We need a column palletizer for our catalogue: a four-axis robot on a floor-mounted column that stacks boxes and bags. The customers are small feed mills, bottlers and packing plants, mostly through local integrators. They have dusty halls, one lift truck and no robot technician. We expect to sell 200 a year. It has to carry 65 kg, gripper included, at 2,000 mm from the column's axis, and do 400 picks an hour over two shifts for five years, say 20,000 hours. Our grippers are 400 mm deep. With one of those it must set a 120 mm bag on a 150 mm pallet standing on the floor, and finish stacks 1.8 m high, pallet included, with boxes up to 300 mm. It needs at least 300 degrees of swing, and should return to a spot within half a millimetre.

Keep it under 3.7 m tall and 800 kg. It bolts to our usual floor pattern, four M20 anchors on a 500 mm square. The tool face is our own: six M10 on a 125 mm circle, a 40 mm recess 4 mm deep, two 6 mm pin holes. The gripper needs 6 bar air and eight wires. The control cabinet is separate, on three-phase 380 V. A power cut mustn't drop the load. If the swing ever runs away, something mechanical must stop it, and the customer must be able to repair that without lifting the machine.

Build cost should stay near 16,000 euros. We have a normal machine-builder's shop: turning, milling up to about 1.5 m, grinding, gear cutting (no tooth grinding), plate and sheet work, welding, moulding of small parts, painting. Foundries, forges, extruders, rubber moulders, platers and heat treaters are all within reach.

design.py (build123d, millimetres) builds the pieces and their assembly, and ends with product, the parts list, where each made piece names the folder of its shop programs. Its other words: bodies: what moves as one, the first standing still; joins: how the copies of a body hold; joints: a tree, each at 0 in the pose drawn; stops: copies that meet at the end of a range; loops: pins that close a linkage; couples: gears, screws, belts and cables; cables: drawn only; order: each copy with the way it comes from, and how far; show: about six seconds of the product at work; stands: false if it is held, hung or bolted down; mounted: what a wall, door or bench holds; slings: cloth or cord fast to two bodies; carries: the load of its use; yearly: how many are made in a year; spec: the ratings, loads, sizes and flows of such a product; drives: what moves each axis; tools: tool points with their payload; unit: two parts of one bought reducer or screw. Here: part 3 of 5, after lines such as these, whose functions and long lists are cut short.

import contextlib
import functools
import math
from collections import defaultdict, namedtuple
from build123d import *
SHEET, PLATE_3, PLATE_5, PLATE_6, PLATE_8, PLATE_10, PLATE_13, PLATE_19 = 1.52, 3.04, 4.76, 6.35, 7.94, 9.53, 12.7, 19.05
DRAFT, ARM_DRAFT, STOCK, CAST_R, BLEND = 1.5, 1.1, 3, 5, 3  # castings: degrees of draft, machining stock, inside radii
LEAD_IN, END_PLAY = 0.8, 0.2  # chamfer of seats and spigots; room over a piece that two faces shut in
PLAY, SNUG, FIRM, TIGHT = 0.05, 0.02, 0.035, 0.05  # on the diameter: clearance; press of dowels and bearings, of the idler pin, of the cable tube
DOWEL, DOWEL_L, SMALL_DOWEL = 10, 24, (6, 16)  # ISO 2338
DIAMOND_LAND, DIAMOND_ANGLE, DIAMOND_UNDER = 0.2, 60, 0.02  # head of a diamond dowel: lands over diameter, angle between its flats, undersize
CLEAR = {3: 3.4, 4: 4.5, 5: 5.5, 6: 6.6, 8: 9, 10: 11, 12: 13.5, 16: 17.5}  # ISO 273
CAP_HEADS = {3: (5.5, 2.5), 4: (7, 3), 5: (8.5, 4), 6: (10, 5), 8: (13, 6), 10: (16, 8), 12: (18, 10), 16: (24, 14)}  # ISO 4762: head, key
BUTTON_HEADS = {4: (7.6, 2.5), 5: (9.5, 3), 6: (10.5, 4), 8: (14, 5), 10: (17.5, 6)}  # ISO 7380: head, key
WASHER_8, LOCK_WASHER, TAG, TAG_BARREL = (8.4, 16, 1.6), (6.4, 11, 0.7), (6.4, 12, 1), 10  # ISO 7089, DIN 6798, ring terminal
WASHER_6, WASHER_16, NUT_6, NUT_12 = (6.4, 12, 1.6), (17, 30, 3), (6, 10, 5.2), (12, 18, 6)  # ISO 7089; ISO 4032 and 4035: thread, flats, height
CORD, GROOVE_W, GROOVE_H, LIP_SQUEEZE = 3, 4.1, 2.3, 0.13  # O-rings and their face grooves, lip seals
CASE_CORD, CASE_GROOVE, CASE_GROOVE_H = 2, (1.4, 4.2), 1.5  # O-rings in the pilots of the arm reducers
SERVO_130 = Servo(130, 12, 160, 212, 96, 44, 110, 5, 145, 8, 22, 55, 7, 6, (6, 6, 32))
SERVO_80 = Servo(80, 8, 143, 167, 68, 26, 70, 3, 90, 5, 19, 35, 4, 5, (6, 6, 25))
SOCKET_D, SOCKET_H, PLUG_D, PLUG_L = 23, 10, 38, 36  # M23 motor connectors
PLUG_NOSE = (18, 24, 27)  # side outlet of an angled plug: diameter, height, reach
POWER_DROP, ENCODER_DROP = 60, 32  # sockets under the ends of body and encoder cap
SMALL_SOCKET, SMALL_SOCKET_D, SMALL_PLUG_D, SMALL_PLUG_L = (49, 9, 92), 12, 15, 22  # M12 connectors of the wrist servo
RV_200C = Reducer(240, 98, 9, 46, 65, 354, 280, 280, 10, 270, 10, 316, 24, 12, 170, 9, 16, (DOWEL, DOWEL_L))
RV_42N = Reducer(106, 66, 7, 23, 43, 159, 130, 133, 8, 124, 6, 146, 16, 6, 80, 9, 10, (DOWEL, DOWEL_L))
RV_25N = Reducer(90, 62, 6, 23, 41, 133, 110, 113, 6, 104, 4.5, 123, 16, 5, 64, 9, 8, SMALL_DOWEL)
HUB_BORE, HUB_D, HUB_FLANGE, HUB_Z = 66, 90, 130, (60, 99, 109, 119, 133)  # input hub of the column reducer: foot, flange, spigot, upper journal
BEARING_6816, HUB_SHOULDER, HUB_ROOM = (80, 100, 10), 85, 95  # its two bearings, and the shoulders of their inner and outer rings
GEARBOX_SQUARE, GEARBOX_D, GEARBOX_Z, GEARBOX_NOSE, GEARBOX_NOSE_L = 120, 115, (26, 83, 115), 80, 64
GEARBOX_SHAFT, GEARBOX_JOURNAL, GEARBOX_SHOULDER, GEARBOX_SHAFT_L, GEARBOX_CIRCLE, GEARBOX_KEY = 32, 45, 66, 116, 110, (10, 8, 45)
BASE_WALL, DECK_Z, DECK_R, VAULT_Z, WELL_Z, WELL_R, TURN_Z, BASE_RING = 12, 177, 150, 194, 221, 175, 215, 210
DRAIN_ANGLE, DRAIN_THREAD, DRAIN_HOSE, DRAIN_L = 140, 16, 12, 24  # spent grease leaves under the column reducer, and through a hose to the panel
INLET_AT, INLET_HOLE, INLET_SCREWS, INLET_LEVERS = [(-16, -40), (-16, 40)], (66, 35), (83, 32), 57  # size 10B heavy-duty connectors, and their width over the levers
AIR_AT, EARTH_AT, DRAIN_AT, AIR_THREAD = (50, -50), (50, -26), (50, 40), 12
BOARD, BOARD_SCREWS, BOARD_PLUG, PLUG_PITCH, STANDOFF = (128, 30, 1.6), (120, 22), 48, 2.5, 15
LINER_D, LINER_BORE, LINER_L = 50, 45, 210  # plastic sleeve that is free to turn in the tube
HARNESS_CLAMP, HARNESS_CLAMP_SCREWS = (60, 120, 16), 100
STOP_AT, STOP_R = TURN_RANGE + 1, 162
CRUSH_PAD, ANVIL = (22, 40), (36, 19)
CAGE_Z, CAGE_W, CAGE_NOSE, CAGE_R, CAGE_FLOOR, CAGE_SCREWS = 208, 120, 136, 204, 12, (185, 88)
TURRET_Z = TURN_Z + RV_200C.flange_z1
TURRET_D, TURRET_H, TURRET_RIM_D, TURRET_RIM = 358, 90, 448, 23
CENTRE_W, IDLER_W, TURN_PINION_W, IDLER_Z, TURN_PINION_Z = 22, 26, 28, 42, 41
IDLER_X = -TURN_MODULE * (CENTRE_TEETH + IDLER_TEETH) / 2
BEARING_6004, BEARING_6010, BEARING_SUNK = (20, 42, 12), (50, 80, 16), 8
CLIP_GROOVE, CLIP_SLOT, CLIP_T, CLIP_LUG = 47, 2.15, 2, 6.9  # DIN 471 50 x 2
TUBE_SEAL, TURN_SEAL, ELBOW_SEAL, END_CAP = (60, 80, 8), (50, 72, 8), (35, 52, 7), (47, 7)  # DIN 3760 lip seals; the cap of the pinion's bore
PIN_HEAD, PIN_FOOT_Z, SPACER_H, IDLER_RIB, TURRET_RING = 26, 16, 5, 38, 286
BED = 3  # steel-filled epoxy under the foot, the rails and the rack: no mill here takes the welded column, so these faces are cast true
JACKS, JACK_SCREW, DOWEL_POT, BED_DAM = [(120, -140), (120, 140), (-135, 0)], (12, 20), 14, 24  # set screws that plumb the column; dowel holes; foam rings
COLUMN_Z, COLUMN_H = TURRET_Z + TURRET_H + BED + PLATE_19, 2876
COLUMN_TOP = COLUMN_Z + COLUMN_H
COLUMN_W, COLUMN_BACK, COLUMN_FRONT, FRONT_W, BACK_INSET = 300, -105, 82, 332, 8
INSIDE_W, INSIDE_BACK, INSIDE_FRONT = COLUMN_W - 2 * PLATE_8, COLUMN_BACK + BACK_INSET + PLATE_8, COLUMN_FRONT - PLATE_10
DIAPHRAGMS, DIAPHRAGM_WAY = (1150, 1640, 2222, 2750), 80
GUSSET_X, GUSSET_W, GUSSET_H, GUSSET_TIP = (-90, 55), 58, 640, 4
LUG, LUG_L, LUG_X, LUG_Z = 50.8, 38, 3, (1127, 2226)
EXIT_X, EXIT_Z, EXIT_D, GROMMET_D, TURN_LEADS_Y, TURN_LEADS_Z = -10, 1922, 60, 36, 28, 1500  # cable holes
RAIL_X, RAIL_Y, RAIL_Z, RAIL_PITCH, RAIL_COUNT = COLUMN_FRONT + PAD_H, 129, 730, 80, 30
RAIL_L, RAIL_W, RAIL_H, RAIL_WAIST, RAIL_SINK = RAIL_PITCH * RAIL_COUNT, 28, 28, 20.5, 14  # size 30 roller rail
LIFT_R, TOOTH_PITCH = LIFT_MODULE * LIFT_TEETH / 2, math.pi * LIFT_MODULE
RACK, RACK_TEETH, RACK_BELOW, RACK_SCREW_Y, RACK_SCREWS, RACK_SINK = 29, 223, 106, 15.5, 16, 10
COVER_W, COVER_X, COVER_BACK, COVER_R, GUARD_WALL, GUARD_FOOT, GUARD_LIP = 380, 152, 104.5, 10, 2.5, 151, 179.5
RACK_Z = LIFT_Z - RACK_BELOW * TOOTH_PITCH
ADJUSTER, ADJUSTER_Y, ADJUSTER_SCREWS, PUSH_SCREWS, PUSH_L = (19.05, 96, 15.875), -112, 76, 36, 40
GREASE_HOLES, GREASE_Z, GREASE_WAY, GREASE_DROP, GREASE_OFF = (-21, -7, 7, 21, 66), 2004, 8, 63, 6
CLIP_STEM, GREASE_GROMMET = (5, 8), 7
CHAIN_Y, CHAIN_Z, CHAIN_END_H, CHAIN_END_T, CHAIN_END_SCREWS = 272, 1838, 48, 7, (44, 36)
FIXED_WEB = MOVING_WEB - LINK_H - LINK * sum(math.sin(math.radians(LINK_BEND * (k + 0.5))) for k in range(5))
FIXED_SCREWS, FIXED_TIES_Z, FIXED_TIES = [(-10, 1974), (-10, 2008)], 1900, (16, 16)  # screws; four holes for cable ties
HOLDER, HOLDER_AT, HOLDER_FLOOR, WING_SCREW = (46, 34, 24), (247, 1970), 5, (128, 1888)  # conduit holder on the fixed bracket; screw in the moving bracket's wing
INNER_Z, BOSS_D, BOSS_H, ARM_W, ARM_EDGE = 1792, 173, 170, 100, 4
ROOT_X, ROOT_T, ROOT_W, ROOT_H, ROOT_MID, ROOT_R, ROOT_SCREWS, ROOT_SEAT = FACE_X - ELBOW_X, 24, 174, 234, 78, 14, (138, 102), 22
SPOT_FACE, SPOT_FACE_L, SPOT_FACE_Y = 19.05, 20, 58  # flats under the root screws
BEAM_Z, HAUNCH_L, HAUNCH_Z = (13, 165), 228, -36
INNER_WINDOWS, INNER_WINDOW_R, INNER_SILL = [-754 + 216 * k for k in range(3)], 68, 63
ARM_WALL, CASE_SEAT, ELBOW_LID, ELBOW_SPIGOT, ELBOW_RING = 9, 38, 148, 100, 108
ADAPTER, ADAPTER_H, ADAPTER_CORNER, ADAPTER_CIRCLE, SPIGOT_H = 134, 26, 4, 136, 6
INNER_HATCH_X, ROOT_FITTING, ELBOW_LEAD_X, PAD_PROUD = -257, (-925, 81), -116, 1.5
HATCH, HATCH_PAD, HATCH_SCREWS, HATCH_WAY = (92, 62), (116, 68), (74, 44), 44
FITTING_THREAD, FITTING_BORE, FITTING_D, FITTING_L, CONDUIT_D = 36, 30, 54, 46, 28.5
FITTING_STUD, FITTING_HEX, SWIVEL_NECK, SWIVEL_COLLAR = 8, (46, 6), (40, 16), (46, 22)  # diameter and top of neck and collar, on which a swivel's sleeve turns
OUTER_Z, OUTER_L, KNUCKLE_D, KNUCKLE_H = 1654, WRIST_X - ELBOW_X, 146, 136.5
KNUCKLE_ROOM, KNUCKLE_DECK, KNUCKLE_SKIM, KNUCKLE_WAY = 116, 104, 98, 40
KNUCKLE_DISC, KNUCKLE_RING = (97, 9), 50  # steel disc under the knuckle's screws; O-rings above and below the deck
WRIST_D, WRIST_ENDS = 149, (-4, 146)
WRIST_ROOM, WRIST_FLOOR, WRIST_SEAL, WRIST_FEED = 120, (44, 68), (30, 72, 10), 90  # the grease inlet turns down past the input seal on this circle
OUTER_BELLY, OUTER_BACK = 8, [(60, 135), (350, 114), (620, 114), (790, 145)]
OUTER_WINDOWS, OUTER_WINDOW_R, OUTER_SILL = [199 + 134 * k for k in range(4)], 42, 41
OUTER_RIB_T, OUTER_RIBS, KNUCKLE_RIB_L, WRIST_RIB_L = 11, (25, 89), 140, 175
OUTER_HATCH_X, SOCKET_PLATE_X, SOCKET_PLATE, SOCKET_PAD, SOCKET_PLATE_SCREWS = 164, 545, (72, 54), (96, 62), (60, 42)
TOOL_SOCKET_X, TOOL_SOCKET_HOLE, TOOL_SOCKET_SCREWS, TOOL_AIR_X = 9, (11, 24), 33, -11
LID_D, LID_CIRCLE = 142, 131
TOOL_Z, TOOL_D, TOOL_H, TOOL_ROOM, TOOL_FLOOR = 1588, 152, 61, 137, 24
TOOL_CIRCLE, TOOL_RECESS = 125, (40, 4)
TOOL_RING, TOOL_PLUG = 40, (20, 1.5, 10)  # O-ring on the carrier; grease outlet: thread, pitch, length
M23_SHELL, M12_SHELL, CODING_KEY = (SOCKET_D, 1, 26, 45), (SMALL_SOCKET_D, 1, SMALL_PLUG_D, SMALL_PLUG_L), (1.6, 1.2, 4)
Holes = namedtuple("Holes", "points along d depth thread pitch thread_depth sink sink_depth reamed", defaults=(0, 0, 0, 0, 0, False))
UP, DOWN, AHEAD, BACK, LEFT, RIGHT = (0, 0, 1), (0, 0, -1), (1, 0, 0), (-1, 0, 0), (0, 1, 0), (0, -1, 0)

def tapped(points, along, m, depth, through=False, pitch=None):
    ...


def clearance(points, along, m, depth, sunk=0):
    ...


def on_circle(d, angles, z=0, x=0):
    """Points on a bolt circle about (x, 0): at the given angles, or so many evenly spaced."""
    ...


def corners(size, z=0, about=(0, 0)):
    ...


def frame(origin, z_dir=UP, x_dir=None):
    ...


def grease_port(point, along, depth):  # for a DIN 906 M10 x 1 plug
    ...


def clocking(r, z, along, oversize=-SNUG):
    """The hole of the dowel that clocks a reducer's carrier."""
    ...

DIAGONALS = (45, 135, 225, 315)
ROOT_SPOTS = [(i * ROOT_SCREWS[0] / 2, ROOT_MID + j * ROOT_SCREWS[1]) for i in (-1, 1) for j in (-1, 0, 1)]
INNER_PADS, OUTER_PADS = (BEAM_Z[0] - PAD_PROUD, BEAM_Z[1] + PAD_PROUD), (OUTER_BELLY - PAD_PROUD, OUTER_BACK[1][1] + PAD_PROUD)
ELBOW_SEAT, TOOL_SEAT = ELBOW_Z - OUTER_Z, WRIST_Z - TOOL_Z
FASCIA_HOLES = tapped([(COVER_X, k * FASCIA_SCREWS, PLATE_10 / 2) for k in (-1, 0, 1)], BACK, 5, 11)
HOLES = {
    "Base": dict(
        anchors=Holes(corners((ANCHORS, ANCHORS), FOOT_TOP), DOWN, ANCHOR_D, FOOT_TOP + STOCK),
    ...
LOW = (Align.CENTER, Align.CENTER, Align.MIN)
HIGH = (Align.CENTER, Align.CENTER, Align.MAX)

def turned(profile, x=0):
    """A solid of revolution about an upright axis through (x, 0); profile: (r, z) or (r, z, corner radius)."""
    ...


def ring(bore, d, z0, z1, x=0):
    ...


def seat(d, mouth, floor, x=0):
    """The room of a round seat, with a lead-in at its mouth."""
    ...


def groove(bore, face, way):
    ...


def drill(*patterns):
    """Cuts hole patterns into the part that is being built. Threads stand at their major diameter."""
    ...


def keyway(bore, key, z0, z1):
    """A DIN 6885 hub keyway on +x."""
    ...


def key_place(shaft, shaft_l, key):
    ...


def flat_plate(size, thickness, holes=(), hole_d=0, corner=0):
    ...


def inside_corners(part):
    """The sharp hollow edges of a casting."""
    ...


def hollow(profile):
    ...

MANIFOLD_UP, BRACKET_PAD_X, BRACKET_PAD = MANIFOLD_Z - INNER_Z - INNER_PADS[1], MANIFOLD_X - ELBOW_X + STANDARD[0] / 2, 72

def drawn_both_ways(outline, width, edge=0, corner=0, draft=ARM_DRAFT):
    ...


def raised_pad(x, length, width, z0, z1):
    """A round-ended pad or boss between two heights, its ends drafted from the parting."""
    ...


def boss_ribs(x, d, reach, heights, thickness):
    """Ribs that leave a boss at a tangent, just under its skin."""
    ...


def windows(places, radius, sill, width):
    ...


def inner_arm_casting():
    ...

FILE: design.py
@functools.cache
def inner_arm_cores(past=0):
    """The beam's core and the boss's; past: how far their prints reach out of the casting."""
    low, high, end = BEAM_Z[0] + ARM_WALL, BEAM_Z[1] - ARM_WALL, -BOSS_D / 2 - 2
    root, skirt_r, room_r = ROOT_X - 2 * STOCK - past, RV_42N.flange / 2 + 1 - STOCK, RV_42N.pilot / 2 - STOCK + 0.5
    with BuildPart() as beam:
        add(drawn_both_ways([(root, HAUNCH_Z + 10), (ROOT_X + 8, HAUNCH_Z + 10), (ROOT_X + HAUNCH_L, low), (end, low), (end, high), (root, high)], ARM_W - 2 * ARM_WALL, 4, 5, 0))
        add(windows(INNER_WINDOWS, INNER_WINDOW_R, INNER_SILL, ARM_W + 4 + 2 * past))
    boss = turned([(0, -2 * STOCK - past), (skirt_r, -2 * STOCK - past), (skirt_r, CASE_SEAT - STOCK, 3), (room_r, CASE_SEAT - STOCK), (room_r, ELBOW_LID, CAST_R),
                   (ELBOW_SPIGOT / 2 - STOCK, ELBOW_LID), (ELBOW_SPIGOT / 2 - STOCK, BOSS_H + 2 * STOCK + past), (0, BOSS_H + 2 * STOCK + past)])
    return [beam.part, boss]


def face_off(x, length, z, side, width=BOSS_D + 2):
    """Mills away what stands above (side 1) or below (side -1) the height z, round x."""
    with Locations((x, 0, z)):
        Box(length, width, 3 * STOCK, align=LOW if side > 0 else HIGH, mode=Mode.SUBTRACT)


def make_inner_arm():
    with BuildPart() as arm:
        add(inner_arm_casting())
        add(inner_arm_cores(10), mode=Mode.SUBTRACT)
        split(bisect_by=Plane.YZ.offset(ROOT_X))
        with BuildSketch(Plane.XZ.offset(SPOT_FACE_Y), Plane.XZ.offset(-ROOT_W / 2)):
            with Locations([(ROOT_X + ROOT_SEAT + SPOT_FACE / 2, z) for y, z in ROOT_SPOTS if y > 0]):
                SlotCenterToCenter(SPOT_FACE_L, SPOT_FACE, rotation=90)
        extrude(amount=ROOT_W / 2 - SPOT_FACE_Y, mode=Mode.SUBTRACT)
        face_off(0, BOSS_D + 2, 0, -1)
        face_off(0, BOSS_D + 2, BOSS_H, 1)
        face_off(INNER_HATCH_X, HATCH_PAD[0] + 2, INNER_PADS[0], -1)
        face_off(BRACKET_PAD_X, BRACKET_PAD + 2, INNER_PADS[1], 1)
        add([seat(RV_42N.flange + 2, 0, CASE_SEAT), seat(RV_42N.pilot, CASE_SEAT, CASE_SEAT + RV_42N.pilot_h + 2), seat(ELBOW_SPIGOT, BOSS_H, ELBOW_LID - 1)], mode=Mode.SUBTRACT)
        drill(*HOLES["Inner arm"].values())
    return arm.part


def make_elbow_adapter():
    with BuildPart() as adapter:
        with BuildSketch() as square:
            Rectangle(ADAPTER, ADAPTER)
            chamfer(square.vertices(), ADAPTER_CORNER)
        extrude(amount=ADAPTER_H)
        Cylinder((ELBOW_SPIGOT - PLAY) / 2, SPIGOT_H, align=HIGH)
        chamfer(adapter.edges().sort_by(Axis.Z)[0], LEAD_IN)
        floor = ADAPTER_H - SERVO_130.pilot_h - 1
        add([seat(SERVO_130.pilot, ADAPTER_H, floor), seat(ELBOW_SEAL[1], floor, ELBOW_SEAL[2]), ring(0, ELBOW_SEAL[1] - 8, -SPIGOT_H, floor), groove(ELBOW_RING, 0, 1)], mode=Mode.SUBTRACT)
        drill(*HOLES["Elbow adapter"].values())
    return adapter.part


@functools.cache
def outer_arm_casting():
    with BuildPart() as arm:
        add(drawn_both_ways([(0, OUTER_BELLY), (OUTER_L, OUTER_BELLY), (OUTER_L, OUTER_BACK[-1][1]), *OUTER_BACK[::-1], (0, OUTER_BACK[0][1])], ARM_W, ARM_EDGE))
        add(raised_pad(0, KNUCKLE_D, KNUCKLE_D, -STOCK, KNUCKLE_H + STOCK))
        add(raised_pad(OUTER_L, WRIST_D, WRIST_D, WRIST_ENDS[0] - STOCK, WRIST_ENDS[1] + STOCK))
        fillet(inside_corners(arm.part), BLEND)
        add(boss_ribs(0, KNUCKLE_D, KNUCKLE_RIB_L, OUTER_RIBS, OUTER_RIB_T))
        add(boss_ribs(OUTER_L, WRIST_D, -WRIST_RIB_L, OUTER_RIBS, OUTER_RIB_T))
        add(raised_pad(OUTER_HATCH_X, *HATCH_PAD, OUTER_PADS[0] - STOCK, OUTER_BELLY + 4))
        add(raised_pad(SOCKET_PLATE_X, *SOCKET_PAD, OUTER_PADS[1] - 6, OUTER_PADS[1] + STOCK))
        fillet(inside_corners(arm.part), BLEND)
    return arm.part


@functools.cache
def outer_arm_cores(past=0):
    """The core of beam and wrist boss, and that of the knuckle."""
    low, start, end = OUTER_BELLY + ARM_WALL, KNUCKLE_D / 2 + 2, OUTER_L - WRIST_D / 2 - 2
    back = [(x, z - ARM_WALL) for x, z in OUTER_BACK]
    bottom, top = WRIST_ENDS[0] - 2 * STOCK - past, WRIST_ENDS[1] + 2 * STOCK + past
    with BuildPart() as beam:
        add(drawn_both_ways([(start, low), (end, low), (end, back[3][1] - 7), back[2], back[1], (start, back[0][1] - 2)], ARM_W - 2 * ARM_WALL, 4, 5, 0))
        add(windows(OUTER_WINDOWS, OUTER_WINDOW_R, OUTER_SILL, ARM_W + 4 + 2 * past))
        with BuildSketch(Plane.YZ.offset(end - 10)):  # cable way into the motor's pocket
            with Locations((0, WRIST_FLOOR[1] + 32)):
                RectangleRounded(50, 44, 8)
        extrude(amount=40)
        add(turned([(0, bottom), (RV_25N.pilot / 2 - 2.5, bottom), (RV_25N.pilot / 2 - 2.5, WRIST_FLOOR[0], CAST_R), (SERVO_80.pilot / 2 - STOCK, WRIST_FLOOR[0]),
                    (SERVO_80.pilot / 2 - STOCK, WRIST_FLOOR[1] + STOCK), (WRIST_ROOM / 2 + 3, WRIST_FLOOR[1] + STOCK, 3), (WRIST_ROOM / 2 + 3, top), (0, top)], OUTER_L))
    knuckle = turned([(0, -2 * STOCK - past), (KNUCKLE_ROOM / 2, -2 * STOCK - past), (KNUCKLE_ROOM / 2, KNUCKLE_DECK, CAST_R), (KNUCKLE_WAY / 2, KNUCKLE_DECK),
                      (KNUCKLE_WAY / 2, KNUCKLE_H + 2 * STOCK + past), (0, KNUCKLE_H + 2 * STOCK + past)])
    return [beam.part, knuckle]


def make_outer_arm():
    with BuildPart() as arm:
        add(outer_arm_casting())
        add(outer_arm_cores(10), mode=Mode.SUBTRACT)
        for x, d, ends in ((0, KNUCKLE_D, (0, KNUCKLE_H)), (OUTER_L, WRIST_D, WRIST_ENDS)):
            face_off(x, d + 8, ends[0], -1)
            face_off(x, d + 8, ends[1], 1)
        face_off(OUTER_HATCH_X, HATCH_PAD[0] + 2, OUTER_PADS[0], -1)
        face_off(SOCKET_PLATE_X, SOCKET_PAD[0] + 2, OUTER_PADS[1], 1)
        add([seat(RV_42N.carrier, KNUCKLE_H, ELBOW_SEAT), seat(RV_25N.pilot, WRIST_ENDS[0], WRIST_ENDS[0] + RV_25N.pilot_h + 2, OUTER_L)], mode=Mode.SUBTRACT)
        add([ring(0, WRIST_ROOM - 2, WRIST_FLOOR[1], WRIST_FLOOR[1] + STOCK + 1, OUTER_L),
             seat(WRIST_SEAL[1], WRIST_FLOOR[0], WRIST_FLOOR[0] + WRIST_SEAL[2], OUTER_L), ring(0, SERVO_80.pilot, WRIST_FLOOR[0] - 1, WRIST_FLOOR[1], OUTER_L)], mode=Mode.SUBTRACT)
        add([ring(0, KNUCKLE_SKIM, KNUCKLE_DECK - 1, KNUCKLE_DECK + STOCK), groove(KNUCKLE_RING, ELBOW_SEAT, -1)], mode=Mode.SUBTRACT)
        drill(*HOLES["Outer arm"].values())
    return arm.part


def make_knuckle_disc():  # spreads the screws' load on the aluminium, and closes the grease room
    with BuildPart() as disc:
        Cylinder(KNUCKLE_DISC[0] / 2, KNUCKLE_DISC[1], align=LOW)
        add(groove(KNUCKLE_RING, KNUCKLE_DISC[1], -1), mode=Mode.SUBTRACT)
        drill(*HOLES["Knuckle disc"].values())
    return disc.part


def make_hatch():
    with BuildPart() as hatch:
        add(flat_plate(HATCH, PLATE_5, corners(HATCH_SCREWS), CLEAR[5], 8))
        drill(*HOLES["Hatch"].values())
    return hatch.part


def make_socket_plate():
    with BuildPart() as plate:
        add(flat_plate(SOCKET_PLATE, PLATE_3, corners(SOCKET_PLATE_SCREWS), CLEAR[4], 5))
        with Locations((TOOL_SOCKET_X, 0)):
            Box(*TOOL_SOCKET_HOLE, PLATE_3, align=LOW, mode=Mode.SUBTRACT)
        drill(*HOLES["Socket plate"].values())
    return plate.part

def make_elbow_lid():
    with BuildPart() as lid:
        Cylinder(LID_D / 2, SHEET, align=LOW)
        drill(clearance(on_circle(LID_CIRCLE, DIAGONALS), UP, 4, SHEET))
    return lid.part


TOOL_OUTSIDE = [(TOOL_D / 2 - 1.5, 0), (TOOL_D / 2, 1.5), (TOOL_D / 2, TOOL_H - 1), (TOOL_D / 2 - 1, TOOL_H)]
TOOL_CUP = [(RV_25N.carrier / 2, TOOL_SEAT), (RV_25N.carrier / 2, TOOL_FLOOR - LEAD_IN), (RV_25N.carrier / 2 + LEAD_IN, TOOL_FLOOR), (TOOL_ROOM / 2, TOOL_FLOOR),
            (TOOL_ROOM / 2, TOOL_H - LEAD_IN), (TOOL_ROOM / 2 + LEAD_IN, TOOL_H)]
TOOL_WAY = TOOL_PLUG[0] - TOOL_PLUG[1]
TOOL_INSIDE = [(TOOL_RECESS[0] / 2 + LEAD_IN, 0), (TOOL_RECESS[0] / 2, LEAD_IN), (TOOL_RECESS[0] / 2, TOOL_RECESS[1]), (TOOL_WAY / 2, TOOL_RECESS[1]), (TOOL_WAY / 2, TOOL_SEAT), *TOOL_CUP]


def make_tool_flange():
    with BuildPart() as flange:
        add(turned(TOOL_OUTSIDE + TOOL_INSIDE[::-1]))
        add(groove(TOOL_RING, TOOL_SEAT, -1), mode=Mode.SUBTRACT)
        drill(*HOLES["Tool flange"].values())
    return flange.part


# ---------------------------------------------------------------- servo motors: flange face on z = 0, shaft down, sockets on +x
def servo_room(s):
    """Radius, floor and ceiling of the room inside, where the stator ends, and the radius of the rotor's journals."""
    return 0.42 * s.frame, s.flange + 8, s.body - 8, 0.66 * s.body, s.shaft / 2 + 3


def servo_sockets(s):
    """Where the power plug and the encoder plug sit."""
    if s is SERVO_80:
        return [frame((SMALL_SOCKET[0], side * SMALL_SOCKET[1], SMALL_SOCKET[2]), DOWN) for side in (-1, 1)]
    return [frame((s.frame / 2 + 2, 0, s.body - POWER_DROP), AHEAD), frame((s.cap / 2 + 2, 0, s.length - ENCODER_DROP), AHEAD)]


def make_servo_housing(s):
    room_r, floor, ceiling, _, journal = servo_room(s)
    with BuildPart() as housing:
        with BuildSketch() as square:
            Rectangle(s.frame, s.frame)
            chamfer(square.vertices(), 0.05 * s.frame)
        extrude(amount=s.body)
        with BuildSketch(Plane.XY.offset(s.flange)):  # flutes over the flange screws
            with GridLocations(2 * s.notch + s.frame / 2, 2 * s.notch + s.frame / 2, 2, 2):
                RectangleRounded(s.frame / 2, s.frame / 2, s.screw * 0.8)
        extrude(amount=s.body, mode=Mode.SUBTRACT)
        Cylinder((s.pilot - PLAY) / 2, s.pilot_h, align=HIGH)
        chamfer(housing.edges().sort_by(Axis.Z)[0], 0.5)
        if s is SERVO_80:
            with Locations((SMALL_SOCKET[0] - 1, 0, SMALL_SOCKET[2])):
                Box(18, 36, 16, align=LOW)
            with Locations(servo_sockets(s)):
                Cylinder(SMALL_SOCKET_D / 2, SOCKET_H, align=LOW)
        else:
            with Locations(servo_sockets(s)[0]):
                Box(PLUG_D, PLUG_D, 4, align=HIGH)
                Cylinder(SOCKET_D / 2, SOCKET_H, align=LOW)
            with BuildSketch(Plane.XY.offset(s.body)):  # heads of the tie screws
                with PolarLocations(1.3 * s.notch, 4, DIAGONALS[0]):
                    Circle(CAP_HEADS[6][0] / 2)
                    RegularPolygon(CAP_HEADS[6][1] / 2, 6, major_radius=False, mode=Mode.SUBTRACT)
            extrude(amount=6)
        add([ring(0, 2 * room_r, floor, ceiling), ring(0, 2 * journal + PLAY, -s.pilot_h, s.body)], mode=Mode.SUBTRACT)
        drill(clearance(on_circle(s.circle, DIAGONALS, s.flange), DOWN, s.screw, s.flange))
    return housing.part


def make_servo_stator(s):
    room_r, floor, _, stack, _ = servo_room(s)
    return ring(s.frame / 2 + 1, 2 * room_r, floor, stack)


def make_servo_brake(s):
    room_r, _, ceiling, stack, journal = servo_room(s)
    return turned([(journal + 4.2, stack + 8), (room_r - 8, stack + 8), (room_r - 8, stack + 16), (room_r, stack + 16), (room_r, ceiling), (journal + 4.2, ceiling)])


def make_servo_encoder(s):
    with BuildPart() as cap:
        if s is SERVO_80:
            add(turned([(0, s.body), (s.cap / 2 + 2, s.body), (s.cap / 2, s.length, 2), (0, s.length)]))
        else:
            add(turned([(0, s.body), (s.cap / 2, s.body), (s.cap / 2, s.length - 11, 2), (0.41 * s.cap, s.length - 11), (0.41 * s.cap, s.length, 2), (0, s.length)]))
            with Locations(on_circle(s.cap - 6, DIAGONALS, s.body + 6)):  # flutes over the cap's screws
                Cylinder(7, s.length - s.body, align=LOW, mode=Mode.SUBTRACT)
            with Locations(on_circle(s.cap - 10, DIAGONALS, s.body + 6)):
                Cylinder(3.5, 4, align=LOW)
            with Locations(servo_sockets(s)[1]):
                Box(PLUG_D, PLUG_D, 12, align=HIGH)
                Cylinder(SOCKET_D / 2, SOCKET_H, align=LOW)
        add(ring(0, 0.7 * s.cap, s.body, s.body + 14), mode=Mode.SUBTRACT)
    return cap.part


def shaft_end(s):
    return tapped([(0, 0, -s.shaft_l)], UP, s.end_screw, 2 * s.end_screw + 6)


def make_servo_rotor(s):
    _, floor, ceiling, stack, journal = servo_room(s)
    r = s.shaft / 2 - 0.01
    with BuildPart() as rotor:
        add(hollow([(r - 0.5, -s.shaft_l), (r, 0.5 - s.shaft_l), (r, -s.shoulder), (journal, -s.shoulder), (journal, floor + PLAY), (journal + 4, floor + PLAY), (journal + 4, floor + 6),
                    (s.frame / 4, floor + 6), (s.frame / 4, stack), (journal + 4, stack), (journal + 4, ceiling - PLAY), (journal, ceiling - PLAY), (journal, s.body + 8),
                    (0.3 * s.cap, s.body + 8), (0.3 * s.cap, s.body + 12)]))
        add(key_place(s.shaft, s.shaft_l, s.key) * make_key(s.key, SNUG), mode=Mode.SUBTRACT)
        drill(shaft_end(s))
    return rotor.part


def make_plug(socket, d, length):
    return turned([(socket / 2, 0), (d / 2, 0), (d / 2, 0.6 * length), (0.42 * d, length), (0, length), (0, SOCKET_H + 1), (socket / 2, SOCKET_H + 1)])


COLLAR_H, STUB = 5, PLATE_6 + 2 + SOCKET_H


def coding_keys(c, play=0):
    """The two keys on a socket's nose; origin where the plug's mouth stands."""
    with BuildPart() as keys:
        with BuildSketch(Plane.XY.offset(SOCKET_H)):
            with PolarLocations(c.thread / 2 - 2, 2, 0, 2 * c.keys):
                Rectangle(CODING_KEY[0] + play, CODING_KEY[1] + play)
        extrude(amount=CODING_KEY[2] + play)
    return keys.part


PLUG_MOUTHS = [frame((0, 0, SOCKET_H - STUB), DOWN), Pos(0, 0, COLLAR_H)]


def make_feed_through(c):
    with BuildPart() as coupler:
        with BuildSketch():
            RegularPolygon(c.thread / 2 + (2 if c.thread > 20 else 2.5), 6, major_radius=False)
        extrude(amount=COLLAR_H)
        add(ring(0, c.thread, -STUB, COLLAR_H + SOCKET_H))
        add([mouth * coding_keys(c) for mouth in PLUG_MOUTHS])
    return coupler.part


def make_coded_plug(c):
    with BuildPart() as plug:
        add(make_plug(c.thread, c.d, c.length))
        add(coding_keys(c, END_PLAY), mode=Mode.SUBTRACT)
    return plug.part


def make_angled_plug():
    d, height, reach = PLUG_NOSE
    with BuildPart() as plug:
        add(make_plug(SOCKET_D, PLUG_D, PLUG_L))
        with Locations(frame((0, 0, height), AHEAD)):
            Cylinder(d / 2, reach, align=LOW)
    return plug.part


# ---------------------------------------------------------------- cycloidal reducers: output face on z = 0
def reducer_levels(r):
    """Heights of the lip seal and of the two main bearings, and their width."""
    return r.case_z, r.case_z + r.bearing + 2, r.length - 2 - 1.5 * r.bearing, 1.5 * r.bearing


def case_holes(r):
    thick = r.flange_z1 - r.flange_z0
    if r is RV_200C:
        return tapped(on_circle(r.case_circle, r.case_count, r.flange_z1), DOWN, r.case_screw, thick, True)
    return clearance(on_circle(r.case_circle, r.case_count, r.flange_z0), UP, r.case_screw, thick)


def carrier_holes(r):
    if r is RV_200C:
        return clearance(on_circle(r.out_circle, r.out_count, r.length), DOWN, r.out_screw, r.length, r.out_screw + 1)
    return tapped(on_circle(r.out_circle, r.out_count), UP, r.out_screw, 2 * r.out_screw)


def make_reducer_case(r):
    bore, pilot, pilot_top = r.carrier / 2 + r.bearing, (r.pilot - PLAY) / 2, r.flange_z1 + r.pilot_h
    with BuildPart() as case:
        add(turned([(bore, r.case_z), (r.lower / 2, r.case_z), (r.lower / 2, r.flange_z0), (r.flange / 2, r.flange_z0), (r.flange / 2, r.flange_z1), (pilot, r.flange_z1),
                    (pilot, pilot_top - LEAD_IN), (pilot - LEAD_IN, pilot_top), (r.upper / 2, pilot_top), (r.upper / 2, r.length), (bore, r.length)]))
        if r is not RV_200C:
            add(ring(r.pilot - 2 * CASE_GROOVE_H, r.pilot, *(r.flange_z1 + z for z in CASE_GROOVE)), mode=Mode.SUBTRACT)
        drill(case_holes(r))
    return case.part


def make_reducer_carrier(r, gear=None):  # with its cranks and cycloid discs
    _, lower, upper, width = reducer_levels(r)
    shaft, discs, middle = (r.carrier - PLAY) / 2, r.carrier / 2 + r.bearing - 0.5, lower + width + 10
    with BuildPart() as carrier:
        add(hollow([(shaft - LEAD_IN, 0), (shaft, LEAD_IN), (shaft, lower + width + PLAY), (discs, lower + width + PLAY), (discs, upper - PLAY), (shaft, upper - PLAY), (shaft, r.length)]))
        if gear:
            add(ring(0, gear.stem + 2, 0, r.length), mode=Mode.SUBTRACT)
        else:
            add([ring(0, HUB_BORE, 0, r.length), ring(0, HUB_ROOM, HUB_Z[0] - 1, r.length), ring(0, BEARING_6816[1], HUB_Z[0], r.length)], mode=Mode.SUBTRACT)
            drill(Holes(on_circle(r.out_circle, [DRAIN_ANGLE]), UP, DRAIN_HOSE, middle))
        drill(Holes([(0, 0, middle)], tuple(Vector(AHEAD).rotate(Axis.Z, DRAIN_ANGLE)), 10, discs + 1), carrier_holes(r), clocking(r, 0, UP, 0.03))
    return carrier.part


def make_main_bearing(r):
    return ring(r.carrier, r.carrier + 2 * r.bearing, 0, reducer_levels(r)[3])


def make_reducer_seal(r):
    return make_lip_seal((r.carrier - LIP_SQUEEZE * 2 * r.bearing, r.carrier + 2 * r.bearing, r.bearing))


HUB_HOLES = tapped(on_circle((HUB_D + HUB_FLANGE) / 2, 6, HUB_Z[2]), DOWN, 8, HUB_Z[2] - HUB_Z[1], True)


def make_input_hub():
    r, (foot, under, face, top, neck) = (HUB_D - PLAY) / 2, HUB_Z
    journal, shoulder, width = BEARING_6816[0] / 2, HUB_SHOULDER / 2, BEARING_6816[2]
    with BuildPart() as hub:
        add(turned([(HUB_BORE / 2, foot), (journal, foot), (journal, foot + width), (shoulder, foot + width), (shoulder, under), (HUB_FLANGE / 2, under), (HUB_FLANGE / 2, face),
                    (r, face), (r, top - LEAD_IN), (r - LEAD_IN, top), (shoulder, top), (shoulder, neck), (journal + SNUG / 2, neck), (journal + SNUG / 2, neck + width - LEAD_IN),
                    (journal - LEAD_IN, neck + width), (HUB_BORE / 2, neck + width)]))
        drill(HUB_HOLES)
    return hub.part


def make_input_gear(g, s):
    way, floor = CLEAR[s.end_screw] / 2, -s.shaft_l - 2
    with BuildPart() as gear:
        add(turned([(way, -g.length), (g.stem / 2 - LEAD_IN, -g.length), (g.stem / 2, LEAD_IN - g.length), (g.stem / 2, -g.sleeve_l), (g.sleeve / 2 - 1, -g.sleeve_l),
                    (g.sleeve / 2, 3 - g.sleeve_l), (g.sleeve / 2, -s.shoulder), (s.shaft / 2, -s.shoulder), (s.shaft / 2, floor), (way, floor)]))
        keyway(s.shaft, s.key, floor, 0)
    return gear.part


# ---------------------------------------------------------------- planetary gearbox of the lift: mounting face on z = 0, shaft down
GEARBOX_HOLES = [tapped(on_circle(GEARBOX_CIRCLE, DIAGONALS), UP, 10, 20), tapped(on_circle(SERVO_130.circle, DIAGONALS, GEARBOX_Z[2]), DOWN, 8, 18)]
GEARBOX_END = tapped([(0, 0, -GEARBOX_SHAFT_L)], UP, 10, 24)


def make_gearbox_case():
    square, neck, top = GEARBOX_Z
    with BuildPart() as case:
        add(flat_plate((GEARBOX_SQUARE, GEARBOX_SQUARE), square, corner=8))
        Cylinder(GEARBOX_D / 2, neck, align=LOW)
        with Locations((0, 0, neck)):
            add(flat_plate((SERVO_130.frame, SERVO_130.frame), top - neck, corner=10))
        Cylinder((GEARBOX_NOSE - PLAY) / 2, GEARBOX_NOSE_L, align=HIGH)
        chamfer(case.edges().sort_by(Axis.Z)[0], LEAD_IN)
        add(hollow([(GEARBOX_JOURNAL / 2, -GEARBOX_NOSE_L), (GEARBOX_JOURNAL / 2, 32), (48, 32), (48, 54), (16, 54), (16, 56 - PLAY), (22, 56 - PLAY), (22, top - 10), (18, top - 10), (18, top - 6),
                    (SERVO_130.pilot / 2, top - 6), (SERVO_130.pilot / 2, top)]), mode=Mode.SUBTRACT)
        drill(*GEARBOX_HOLES)
    return case.part


def make_gearbox_output():  # shaft and planet carrier
    r, journal = GEARBOX_SHAFT / 2 - 0.01, (GEARBOX_JOURNAL - PLAY) / 2
    with BuildPart() as shaft:
        add(hollow([(r - 0.5, -GEARBOX_SHAFT_L), (r, 0.5 - GEARBOX_SHAFT_L), (r, -GEARBOX_SHOULDER), (journal, -GEARBOX_SHOULDER), (journal, 32 + PLAY), (47, 32 + PLAY),
                    (47, 54 - PLAY), (8, 54 - PLAY), (8, 35)]))
        add(key_place(GEARBOX_SHAFT, GEARBOX_SHAFT_L, GEARBOX_KEY) * make_key(GEARBOX_KEY, SNUG), mode=Mode.SUBTRACT)
        drill(GEARBOX_END)
    return shaft.part


def make_gearbox_sun():
    top, floor, r = GEARBOX_Z[2] - 10 - PLAY, GEARBOX_Z[2] - SERVO_130.shaft_l, 22 - PLAY / 2
    with BuildPart() as sun:
        add(hollow([(7, 36), (7, 56), (r, 56), (r, top), (SERVO_130.shaft / 2, top), (SERVO_130.shaft / 2, floor)]))
        keyway(SERVO_130.shaft, SERVO_130.key, floor, top)
    return sun.part


# ---------------------------------------------------------------- standard parts and fittings
@functools.cache
def make_screw(size):
    standard, thread = size.split(" M")
    m, length = (int(n) for n in thread.split("x"))
    head, key = (CAP_HEADS if standard == "ISO4762" else BUTTON_HEADS)[m]
    high = m if standard == "ISO4762" else 0.55 * m
    crown = [(head / 2, 0.9 * m), (head / 2 - 0.1 * m, m)] if standard == "ISO4762" else [(head / 2, 0.08 * m), (0.42 * head, 0.3 * m), (0.62 * key, high)]
    with BuildPart() as screw:
        add(hollow([(m / 2 - 0.5, -length), (m / 2, 0.5 - length), (m / 2, 0), (head / 2, 0), *crown]))
        with BuildSketch(Plane.XY.offset(high)):
            RegularPolygon(key / 2, 6, major_radius=False)
        extrude(amount=-0.55 * high, mode=Mode.SUBTRACT)
    return screw.part


def make_push_screw():  # ISO 4017 M6
    with BuildPart() as bolt:
        with BuildSketch():
            RegularPolygon(5, 6, major_radius=False)
        extrude(amount=4)
        add(hollow([(2.4, -PUSH_L), (3, 0.6 - PUSH_L), (3, 0)]))
    return bolt.part


def make_jack_screw():  # ISO 4026
    m, length = JACK_SCREW
    with BuildPart() as screw:
        add(hollow([(m / 2 - 0.6, -length), (m / 2, 0.6 - length), (m / 2, 0)]))
        with BuildSketch():
            RegularPolygon(m / 4, 6, major_radius=False)
        extrude(amount=-0.65 * m, mode=Mode.SUBTRACT)
    return screw.part


def make_key(size, under=0):
    with BuildPart() as key:
        with BuildSketch():
            SlotOverall(size[2], size[0] - under)
        extrude(amount=size[1])
    return key.part


def make_nut(thread, flats, height, insert=0):
    with BuildPart() as nut:
        with BuildSketch():
            RegularPolygon(flats / 2, 6, major_radius=False)
        extrude(amount=height)
        if insert:  # ISO 7040
            Cylinder(0.46 * flats, height + insert, align=LOW)
        Hole(thread / 2)
    return nut.part


def make_washer(bore, d, thickness):
    return ring(bore, d, 0, thickness)


def make_earth_tag():
    with BuildPart() as tag:
        Cylinder(TAG[1] / 2, TAG[2], align=LOW)
        Box(TAG[1], 4, TAG[2], align=(Align.MAX, Align.CENTER, Align.MIN))
        with Locations((-TAG[1], 0)):
            Cylinder(2.5, TAG_BARREL, align=LOW)
        Hole(TAG[0] / 2)
    return tag.part


def make_circlip():
    r = CLIP_GROOVE / 2
    with BuildPart() as clip:
        with BuildSketch():
            with Locations((0, 1)):
                Circle(r + 4.1)
            Rectangle(16.3, r + CLIP_LUG, align=(Align.CENTER, Align.MAX))
            Circle(r + CLIP_LUG, mode=Mode.INTERSECT)
            Circle(r, mode=Mode.SUBTRACT)
            Rectangle(6.3, 2 * r, align=(Align.CENTER, Align.MAX), mode=Mode.SUBTRACT)
            with PolarLocations(r + 4.4, 2, 258.3, 46.8):
                Circle(1.25, mode=Mode.SUBTRACT)
        extrude(amount=CLIP_T)
    return clip.part


def make_dowel(d=DOWEL, length=DOWEL_L):
    return hollow([(0.4 * d, 0), (d / 2, d / 10), (d / 2, length - d / 10), (0.4 * d, length)])


@functools.cache
def make_diamond_dowel(d=DOWEL, length=DOWEL_L):  # its lands stand along the bolt circle: it clocks a reducer's carrier, which its seat alone centres
    land = DIAMOND_LAND * d / 2
    waist = land + d / 2 * math.tan(math.radians(DIAMOND_ANGLE / 2))
    with BuildSketch() as head:
        Polygon((waist, 0), (land, d / 2), (-land, d / 2), (-waist, 0), (-land, -d / 2), (land, -d / 2), align=None)
        Circle((d - DIAMOND_UNDER) / 2, mode=Mode.INTERSECT)
    with BuildPart() as dowel:
        add(make_dowel(d, length))
        with BuildSketch(Plane.XY.offset(length / 2)):
            Circle(d)
            add(head.sketch, mode=Mode.SUBTRACT)
        extrude(amount=length / 2, mode=Mode.SUBTRACT)
    return dowel.part


def make_bearing_ring(size, outer):
    bore, d, width = size
    split_d = bore + 0.32 * (d - bore)
    return ring(split_d + PLAY, d, 0, width) if outer else ring(bore, split_d, 0, width)


def make_centre_bearing_ring(outer):
    bore, d, width = BEARING_6816
    play = PLAY if outer else 0
    with BuildPart() as race:
        add(make_bearing_ring(BEARING_6816, outer))
        add(ring(bore + 1, (bore + d) / 2 + play, 0.3 * width - play, 0.7 * width + play), mode=Mode.SUBTRACT if outer else Mode.ADD)
    return race.part


def make_lip_seal(size):
    r, high, w = size[0] / 2, (size[1] - size[0]) / 2, size[2]
    section = [(0.93, 0), (1, 0.1), (1, 1), (0.72, 1), (0.72, 0.28), (0.3, 0.28), (0.36, 0.9), (0.23, 0.95), (0, 0.76), (0, 0.68), (0.2, 0.28), (0.22, 0)]
    return turned([(r + a * high, b * w) for a, b in section])


def make_end_cap():
    r, high = (END_CAP[0] + 0.3) / 2, END_CAP[1]
    return turned([(0, 0), (r, 0), (r, high - 1), (r - 0.5, high), (r - 2, high), (r - 2, 2), (0, 2)])


def make_o_ring(bore, cord=CORD):
    with BuildPart() as o_ring:
        Torus((bore + cord) / 2, cord / 2)
    return o_ring.part


def make_tube_clip():
    with BuildPart() as clip:
        Box(8, 8, GREASE_OFF + 3, align=LOW)
        Cylinder(CLIP_STEM[0] / 2, CLIP_STEM[1], align=HIGH)
        with Locations((0, 0, GREASE_OFF)):
            Cylinder(2, 8, rotation=(0, 90, 0), mode=Mode.SUBTRACT)
            Box(8, 3.2, 3, align=LOW, mode=Mode.SUBTRACT)
    return clip.part


def make_grommet(hole, wall, rubber=3):
    r = hole / 2
    return turned([(r - rubber, 2), (r + 3, 2, 1), (r + 3, 0), (r, 0), (r, -wall), (r + 2, -wall), (r, -wall - 2), (r - rubber, -wall - 2)])


def make_eye_bolt():  # DIN 580 M20
    with BuildPart() as bolt:
        add(hollow([(8.5, -30), (10, -28.5), (10, 0), (20, 0), (20, 6), (4.5, 14)]))
        with Locations(Location((0, 0, 35), (90, 0, 0))):
            Torus(28, 8)
        add(ring(20, 60, -5, 0), mode=Mode.SUBTRACT)
    return bolt.part


def make_grease_plug(thread=10, length=8):  # DIN 906
    with BuildPart() as plug:
        Cylinder(thread / 2, length, align=HIGH)
        with BuildSketch():
            RegularPolygon(thread / 4, 6, major_radius=False)
        extrude(amount=-length / 2, mode=Mode.SUBTRACT)
    return plug.part


DRAIN_STUD = 10
DRAIN_PORT = grease_port((0, 0, -DRAIN_STUD), UP, DRAIN_STUD + DRAIN_L)


def make_drain_fitting():
    with BuildPart() as fitting:
        with BuildSketch():
            RegularPolygon(11, 6, major_radius=False)
        extrude(amount=10)
        add(hollow([(DRAIN_THREAD / 2, -DRAIN_STUD), (DRAIN_THREAD / 2, 10), (10, 10), (10, DRAIN_L)]))
        add(ring(0, DRAIN_HOSE, 8, DRAIN_L), mode=Mode.SUBTRACT)
        drill(DRAIN_PORT)
    return fitting.part


def fitting_body(outside):
    """Stud and hexagon of a conduit fitting, under the given profile."""
    with BuildPart() as fitting:
        with BuildSketch():
            RegularPolygon(FITTING_HEX[0] / 2, 6, major_radius=False)
        extrude(amount=FITTING_HEX[1])
        add(hollow([(FITTING_THREAD / 2, -FITTING_STUD), (FITTING_THREAD / 2, FITTING_HEX[1]), *outside]))
        add(ring(0, FITTING_BORE, -FITTING_STUD, FITTING_L), mode=Mode.SUBTRACT)
    return fitting.part


def make_conduit_fitting():
    return fitting_body([(FITTING_D / 2, FITTING_HEX[1]), (FITTING_D / 2, FITTING_L, 2)])


def swivel_race(play):
    (neck, under), (collar, top) = SWIVEL_NECK, SWIVEL_COLLAR
    return [(neck / 2 + play, FITTING_HEX[1]), (neck / 2 + play, under - play), (collar / 2 + play, under - play), (collar / 2 + play, top + play)]


def make_swivel_nipple():
    return fitting_body(swivel_race(0))


def make_swivel_sleeve():
    with BuildPart() as sleeve:
        add(hollow([(FITTING_D / 2, FITTING_HEX[1] + END_PLAY), (FITTING_D / 2, FITTING_L, 2)]))
        add([hollow(swivel_race(END_PLAY)), ring(0, FITTING_BORE, 0, FITTING_L)], mode=Mode.SUBTRACT)
    return sleeve.part


def make_air_fitting():
    with BuildPart() as fitting:
        with BuildSketch():
            RegularPolygon(8.5, 6, major_radius=False)
        extrude(amount=8)
        add(hollow([(AIR_THREAD / 2, -14), (AIR_THREAD / 2, 8), (7.5, 8), (7.5, 16)]))
        add([ring(0, 8, -14, -4), ring(0, 6, -4, 4), ring(0, 8, 4, 16)], mode=Mode.SUBTRACT)
    return fitting.part


def make_tool_socket():
    w, long = TOOL_SOCKET_HOLE
    with BuildPart() as socket:
        add(flat_plate((w + 5, TOOL_SOCKET_SCREWS + 7), 4, [(0, i * TOOL_SOCKET_SCREWS / 2) for i in (-1, 1)], CLEAR[3], 2))
        Box(w + 5, long + 2, 16, align=LOW)
        Box(w - 0.4, long - 0.4, 8, align=HIGH)
        with Locations((0, 0, 16)):
            with GridLocations(6, 5.5, 2, 4):
                Box(4, 4, 9, align=HIGH, mode=Mode.SUBTRACT)
    return socket.part


def make_inlet(columns, rows):  # size 10B bulkhead housing with its insert
    with BuildPart() as inlet:
        add(flat_plate((93, 43), 4, corners(INLET_SCREWS), CLEAR[4], 4))
        add(flat_plate((72, 43), 27, corner=5))
        Box(INLET_HOLE[0] - 2, INLET_HOLE[1] - 2, 16, align=HIGH)
        with BuildSketch(Plane.XY.offset(12)):  # two locking levers
            with GridLocations(48, 1, 2, 1):
                RectangleRounded(26, INLET_LEVERS, 3)
        extrude(amount=22)
        with Locations((0, 0, 27)):
            Box(80, 44, 7, align=LOW, mode=Mode.SUBTRACT)
            Box(64, 35, 14, align=HIGH, mode=Mode.SUBTRACT)
        with Locations((0, 0, 13)):
            with GridLocations(56 / columns, 27 / rows, columns, rows):
                Cylinder(4.8 / rows, 9, align=LOW)
    return inlet.part


def make_standoff():
    with BuildPart() as standoff:
        with BuildSketch():
            RegularPolygon(2.75, 6, major_radius=False)
        extrude(amount=STANDOFF)
        Cylinder(1.5, 6, align=HIGH)
        add(ring(0, 3, STANDOFF - 6, STANDOFF), mode=Mode.SUBTRACT)
    return standoff.part


# ---------------------------------------------------------------- assembly: where each copy stands, what it moves with, and when it goes in
AT, BODIES, SCREWS, JOINS, BENCHES = defaultdict(list), defaultdict(list), {}, [], [[]]
SIDES = (-1, 1)


def stand(name, body, *places):
    copies = [f"{name}-{len(AT[name]) + k + 1}" for k in range(len(places))]
    AT[name] += places
    BODIES[body] += copies
    return copies


def xyz(vector):
    return [round(v, 4) + 0.0 for v in vector]


def facing(place, way=UP):
    return xyz((place * Pos(*way)).position - place.position)


def put(copies, way=UP, travel=60, then=None):
    """then: a second move, where the first leaves the copies still among other pieces."""
    BENCHES[-1].append({"put": copies, **({"path": [xyz(Vector(way) * travel), list(then)]} if then else {"from": list(way), "travel": travel})})


def fit(name, body, places, way=UP, travel=60, then=None, **joins):
    """One step: the copies of a piece come from one way; joins: weld=copy, press=copy and so on."""
    copies = stand(name, body, *(places if isinstance(places, list) else [places]))
    JOINS.extend([copy, other, kind] for kind, other in joins.items() for copy in copies)
    put(copies, way, travel, then)
    return places


def screw(name, body, size, place, holes, grip=None, then=None):
    """One step: screws into a hole pattern. Their heads bear in its counterbores, or grip above its mouths."""
    back = -Vector(holes.along)
    rise = -holes.sink_depth if grip is None else grip
    SCREWS[name] = size
    fit(name, body, [place * Plane(Vector(p) + back * rise, z_dir=back).location for p in holes.points], facing(place, back), int(size.split("x")[1]) + 5, then)


def pour(name, place, onto):
    """One step: a bed of the column is cast in its place, and bonds to the blasted steel."""
    BENCHES[-1].append({"put": stand(name, "column", place), "in_place": "poured"})
    JOINS.append([f"{name}-1", onto, "glue"])


def on_side(holes, side):
    return holes._replace(points=[p for p in holes.points if (p[1] > 0) == (side > 0)])


@contextlib.contextmanager
def built_aside(name, way=UP, travel=200, then=None):
    BENCHES.append([])
    yield
    steps = BENCHES.pop()
    BENCHES[-1].append({"group": name, "steps": steps})
    put([f"@{name}"], way, travel, then)


def fit_servo(axis, body, s, place, turn=0):
    fixed = [copy for part in ("housing", "stator", "brake", "encoder") for copy in stand(f"{axis} motor {part}", body, place)]
    shaft, rotor = place * Rot(0, 0, turn), f"{axis.lower()} rotor"
    put(fixed + stand(f"{axis} motor rotor", rotor, shaft))
    fit(f"{axis} motor key", rotor, shaft * key_place(s.shaft, s.shaft_l, s.key), facing(shaft, AHEAD), 10, press=f"{axis} motor rotor-1")
    style = {"Wrist": "M12", "Lift": "M23"}.get(axis, "Angled")
    for kind, socket, clocked in zip(("power", "encoder"), servo_sockets(s), (90, 90) if axis == "Turn" else (-90, 180)):
        fit(f"{style} {kind} plug", body, place * socket * Rot(0, 0, clocked), facing(place * socket), 20)


def fasten_servo(axis, body, s, place, size):
    screw(f"{axis} motor screw", body, size, place, clearance(on_circle(s.circle, DIAGONALS, s.flange), DOWN, s.screw, s.flange))


def fit_reducer(axis, r, place, case_body, carrier_body, more=()):
    seal_z, lower, upper, _ = reducer_levels(r)
    return [*stand(f"{axis} reducer case", case_body, place), *stand(f"{axis} reducer carrier", carrier_body, place),
            *stand(f"{axis} main bearing", case_body, place * Pos(0, 0, lower), place * Pos(0, 0, upper)),
            *stand(f"{axis} reducer seal", case_body, place * Pos(0, 0, seal_z)), *more]


def fit_fascia(plate, z, across):
    fit("Fascia", "column", plate * frame((COVER_X, 0, z), AHEAD, across), AHEAD, 20)
    screw("Fascia screw", "column", "ISO7380 M5x10", plate, FASCIA_HOLES, SHEET)


def fit_plug(body, place, port, name="Grease plug"):
    way = Vector(port.along)
    fit(name, body, place * Plane(Vector(port.points[0]) + way, z_dir=-way).location, facing(place, -way), 15)


def fit_dowels(body, place, holes, into, name="Dowel", length=DOWEL_L):
    back = -Vector(holes.along)
    fit(name, body, [place * Pos(x, y, z - length / 2) for x, y, z in holes.points], facing(place, back), 20, press=into)


def fit_earth(body, place, tags):
    """An earth screw on bare metal, with a toothed washer under its ring terminals; gives the terminals' mouths."""
    fit("Toothed washer", body, place, facing(place), 20)
    rings = [fit("Earth tag", body, place * Pos(0, 0, LOCK_WASHER[2] + k * TAG[2]) * Rot(0, 0, 180 * k), facing(place), 20) for k in range(tags)]
    screw("Bonding screw", body, "ISO4762 M6x12", place, Holes([(0, 0, 0)], DOWN, 0, 0), LOCK_WASHER[2] + tags * TAG[2])
    return [spot * Pos(-TAG[1], 0, TAG_BARREL) for spot in rings]


def fit_air(body, place, wall):
    fit("Air fitting", body, place, facing(place), 20)
    fit("Bulkhead nut", body, place * frame((0, 0, -wall), DOWN, LEFT), facing(place, DOWN), 20)
    return place


def fit_arm_reducer(axis, r, place, case_body, carrier_body, size):
    with built_aside(f"{axis.lower()} reducer", DOWN, 80):
        put(fit_reducer(axis, r, place, case_body, carrier_body))
        fit(f"{axis} case O-ring", case_body, place * Pos(0, 0, r.flange_z1 + sum(CASE_GROOVE) / 2))
    screw(f"{axis} case screw", case_body, size, place, case_holes(r))


def fit_hatch(body, swivel, arm, holes):
    place = fit("Hatch", body, arm * frame(holes["hatch_way"].points[0], DOWN), DOWN)
    screw("Hatch screw", body, "ISO7380 M5x12", arm, holes["hatch"], PLATE_5)
    fit_plug(body, arm, holes["grease_in"])
    fitting = place * Pos(0, 0, PLATE_5)
    put(stand("Swivel nipple", body, fitting) + stand("Swivel sleeve", swivel, fitting), DOWN)
    return fitting


def fit_geared_servo(axis, body, s, gear, place, draw_screw, flange_screw, copper):
    with built_aside(f"{axis.lower()} motor"):
        fit_servo(axis, body, s, place)
        fit(f"{axis} input gear", f"{axis.lower()} rotor", place, DOWN)
        fit(f"{axis} sealing ring", f"{axis.lower()} rotor", place * frame((0, 0, -gear.length), DOWN), DOWN)  # the gear's bore would lead grease past the lip seal
        screw(f"{axis} draw screw", f"{axis.lower()} rotor", draw_screw, place, shaft_end(s), gear.length - s.shaft_l + copper[2])
    fasten_servo(axis, body, s, place, flange_screw)


# base and column reducer
FLOOR, TURN, TURRET = Pos(0, 0, 0), Pos(0, 0, TURN_Z), Pos(0, 0, TURRET_Z)
fit("Base", "base", FLOOR)
BASE_TAGS = fit_earth("base", frame(HOLES["Base"]["earth"].points[0], DOWN), 2)
fit("Cable tube", "base", Pos(0, 0, DECK_Z), UP, 80, press="Base-1")
fit("Base O-ring", "base", Pos(0, 0, TURN_Z - GROOVE_H / 2))
BASE_DRAIN = fit("Drain fitting", "base", frame(HOLES["Base"]["grease_way"].points[0], DOWN), DOWN, 20)
fit("Harness clamp", "base", Pos(0, 0, DECK_Z - HARNESS_CLAMP[2]), DOWN)
screw("Harness clamp screw", "base", "ISO4762 M6x25", FLOOR, HOLES["Base"]["clamp"], HARNESS_CLAMP[2])
fit("Tube liner", "base", Pos(0, 0, DECK_Z), UP, LINER_L, rests="Harness clamp-1")
fit_dowels("base", FLOOR, HOLES["Base"]["dowel"], "Base-1", "Diamond dowel")
with built_aside("turn reducer", UP, 180):
    hub = stand("Turn input hub", "centre gear", TURN) + stand("Turn hub bearing", "base", TURN * Pos(0, 0, HUB_Z[0]))
    put(fit_reducer("Turn", RV_200C, TURN, "column", "base", hub))
    place = fit("Stop dog", "column", TURN * Pos(0, 0, RV_200C.flange_z0), DOWN)
    screw("Turn stop screw", "column", "ISO4762 M12x25", place, HOLES["Stop dog"]["reducer"])
screw("Base screw", "base", "ISO4762 M16x100", TURN, carrier_holes(RV_200C))
with built_aside("stop cage", BACK, 100):
    CAGE = fit("Stop cage", "base", Pos(0, 0, CAGE_Z))
    place = fit("Crush pad", "base", CAGE * Pos(-STOP_R, 0, CAGE_FLOOR), glue="Stop cage-1")
    fit("Stop anvil", "base", [place * frame((0, side * CRUSH_PAD[1] / 2, ANVIL[1] / 2), (0, side, 0)) for side in SIDES], glue="Crush pad-1")
screw("Cage screw", "base", "ISO4762 M10x50", CAGE, HOLES["Stop cage"]["base"])
place = fit("Centre gear", "centre gear", TURN * Pos(0, 0, HUB_Z[2]))
screw("Centre gear screw", "centre gear", "ISO4762 M8x20", place, HOLES["Centre gear"]["hub"])
put(stand("Centre bearing inner", "centre gear", TURN * Pos(0, 0, HUB_Z[4])) + stand("Centre bearing outer", "column", TURN * Pos(0, 0, HUB_Z[4])))
JOINS.append(["Centre bearing inner-1", "Turn input hub-1", "press"])
with built_aside("turret"):
    IDLER = Pos(IDLER_X, 0, TURRET_Z + IDLER_Z)
    fit("Turret", "column", TURRET)
    fit_dowels("column", TURRET, HOLES["Turret"]["dowels"], "Turret-1")
    fit("Idler spacer", "column", IDLER * Pos(0, 0, -SPACER_H))
    with built_aside("idler", AHEAD, -IDLER_X, (0, 0, -TURRET_H)):
        fit("Idler gear", "idler", IDLER * Rot(0, 0, 180))
        for z, way in ((0, DOWN), (IDLER_W - BEARING_6004[2], UP)):
            rings = stand("Idler bearing outer", "idler", IDLER * Pos(0, 0, z)) + stand("Idler bearing inner", "column", IDLER * Pos(0, 0, z))
            put(rings, way, 20)
            JOINS.append([rings[0], "Idler gear-1", "press"])
            if way == DOWN:
                fit("Idler shim", "column", IDLER * Pos(0, 0, BEARING_6004[2]))
    fit("Idler pin", "column", Pos(IDLER_X, 0, TURRET_Z + PIN_FOOT_Z), UP, TURRET_H, press="Turret-1")
    fit("Turret O-ring", "column", TURRET * Pos(0, 0, GROOVE_H / 2), DOWN)
    for port in ("grease_in", "well_drain"):
        fit_plug("column", TURRET, HOLES["Turret"][port])
screw("Turret screw", "column", "ISO4762 M12x90", TURRET, HOLES["Turret"]["reducer"])
DECK = TURRET * Pos(0, 0, TURRET_H)
fit("Tube seal", "column", DECK * Rot(180, 0, 0), press="Turret-1")

# column: MAG fillet welds; the back closes the box last, welded in its set-back corners.
# The weldment is stress-relieved at 600 C, flame-straightened to 1.5 mm, and drilled through jigs with a magnetic drill. Its three seats and the
# master rail's shoulder are then cast in one pour against one ground and waxed master, which is flat and straight to 0.02
with built_aside("column"):
    COLUMN_FOOT = fit("Column flange", "column", DECK * Pos(0, 0, BED))
    fit("Column front", "column", frame((INSIDE_FRONT, 0, COLUMN_Z), AHEAD), weld="Column flange-1")
    fit("Column side", "column", frame((0, -INSIDE_W / 2, COLUMN_Z), RIGHT), RIGHT, weld="Column front-1")
    fit("Column chain side", "column", frame((0, COLUMN_W / 2, COLUMN_Z), RIGHT), LEFT, weld="Column front-1")
    fit("Diaphragm", "column", [Pos(0, 0, z) for z in DIAPHRAGMS], BACK, 200, weld="Column front-1")
    fit("Column top plate", "column", Pos(0, 0, COLUMN_TOP - PLATE_8), weld="Column front-1")
    fit("Column back", "column", frame((INSIDE_BACK - PLATE_8, 0, COLUMN_Z), AHEAD), BACK, weld="Column flange-1")
    for side, wall in zip(SIDES, ("Column side-1", "Column chain side-1")):
        out = (0, side, 0)
        JOINS += [[wall, other, "weld"] for other in ("Column flange-1", "Column back-1", "Column top plate-1", *(f"Diaphragm-{k + 1}" for k in range(len(DIAPHRAGMS))))]
        fit("Gusset", "column", [frame((x - side * PLATE_13 / 2, side * COLUMN_W / 2, COLUMN_Z), (side, 0, 0), out) for x in GUSSET_X], out, weld=wall)
        fit("Lifting lug", "column", [frame((LUG_X, side * COLUMN_W / 2, z), out) for z in LUG_Z], out, weld=wall)
    JOINS += [[f"Gusset-{k + 1}", "Column flange-1", "weld"] for k in range(len(AT["Gusset"]))]
    fit("Rail pad", "column", [frame((COLUMN_FRONT, -RAIL_Y, RAIL_Z), AHEAD), frame((COLUMN_FRONT, RAIL_Y, RAIL_Z + RAIL_L), AHEAD, RIGHT)], AHEAD, weld="Column front-1")
    fit("Rack pad", "column", frame((COLUMN_FRONT, LIFT_R + RACK_SCREW_Y, RACK_Z), AHEAD), AHEAD, weld="Column front-1")
    pour("Second rail bed", AT["Rail pad"][0], "Rail pad-1")
    pour("Master rail bed", AT["Rail pad"][1], "Rail pad-2")
    pour("Rack bed", AT["Rack pad"][0], "Rack pad-1")
    screw("Jack screw", "column", "ISO4026 M{}x{}".format(*JACK_SCREW), COLUMN_FOOT, HOLES["Column flange"]["jacks"], JACK_SCREW[1] - PLATE_19 - BED)
# The foot stays as welded. On its jack screws the column is set until a frame level on its seats reads the same, to 0.05 a metre, all round the turn;
# then the bed is pumped in over the waxed deck, and the screws are tightened when it has cured
pour("Foot bed", DECK, "Column flange-1")
for side in SIDES:
    foot_holes = on_side(HOLES["Column flange"]["turret"], side)
    fit("Column washer", "column", [COLUMN_FOOT * Pos(*p) for p in foot_holes.points])
    screw("Column screw", "column", "ISO4762 M16x45", COLUMN_FOOT, foot_holes, WASHER_16[2])
    fit("Eye bolt", "column", frame((LUG_X, side * (COLUMN_W / 2 + LUG_L), LUG_Z[1]), (0, side, 0)), (0, side, 0))
TURN_GROMMETS = fit("Lead grommet", "column", [frame((INSIDE_BACK - PLATE_8, side * TURN_LEADS_Y, TURN_LEADS_Z), BACK) for side in SIDES], BACK, 20, snap="Column back-1")
fit("Exit grommet", "column", frame((EXIT_X, COLUMN_W / 2, EXIT_Z), LEFT), LEFT, 20, snap="Column chain side-1")
fit("Fixed chain bracket", "column", Pos(FIXED_WEB, 0, CHAIN_Z), LEFT)
fit("Bracket washer", "column", [frame((x, COLUMN_W / 2 + PLATE_6, z), LEFT) for x, z in FIXED_SCREWS], LEFT, 20, (0, 0, 80))
screw("Chain bracket screw", "column", "ISO4762 M6x16", FLOOR, Holes([(x, COLUMN_W / 2, z) for x, z in FIXED_SCREWS], RIGHT, 0, 0), PLATE_6 + WASHER_6[2], (0, 0, 80))
fit("Conduit holder", "column", frame((FIXED_WEB, *HOLDER_AT), AHEAD), AHEAD)
screw("Holder screw", "column", "ISO7380 M5x10", Pos(FIXED_WEB, 0, CHAIN_Z), HOLES["Fixed chain bracket"]["holder"], HOLDER_FLOOR)

# through the lower hand hole: the upper end of the twisting length, and the shelf where the leads are plugged together
place = fit("Harness clamp", "column", Pos(0, 0, DIAPHRAGMS[0] + PLATE_8), UP, 80, (-200, 0, 0))
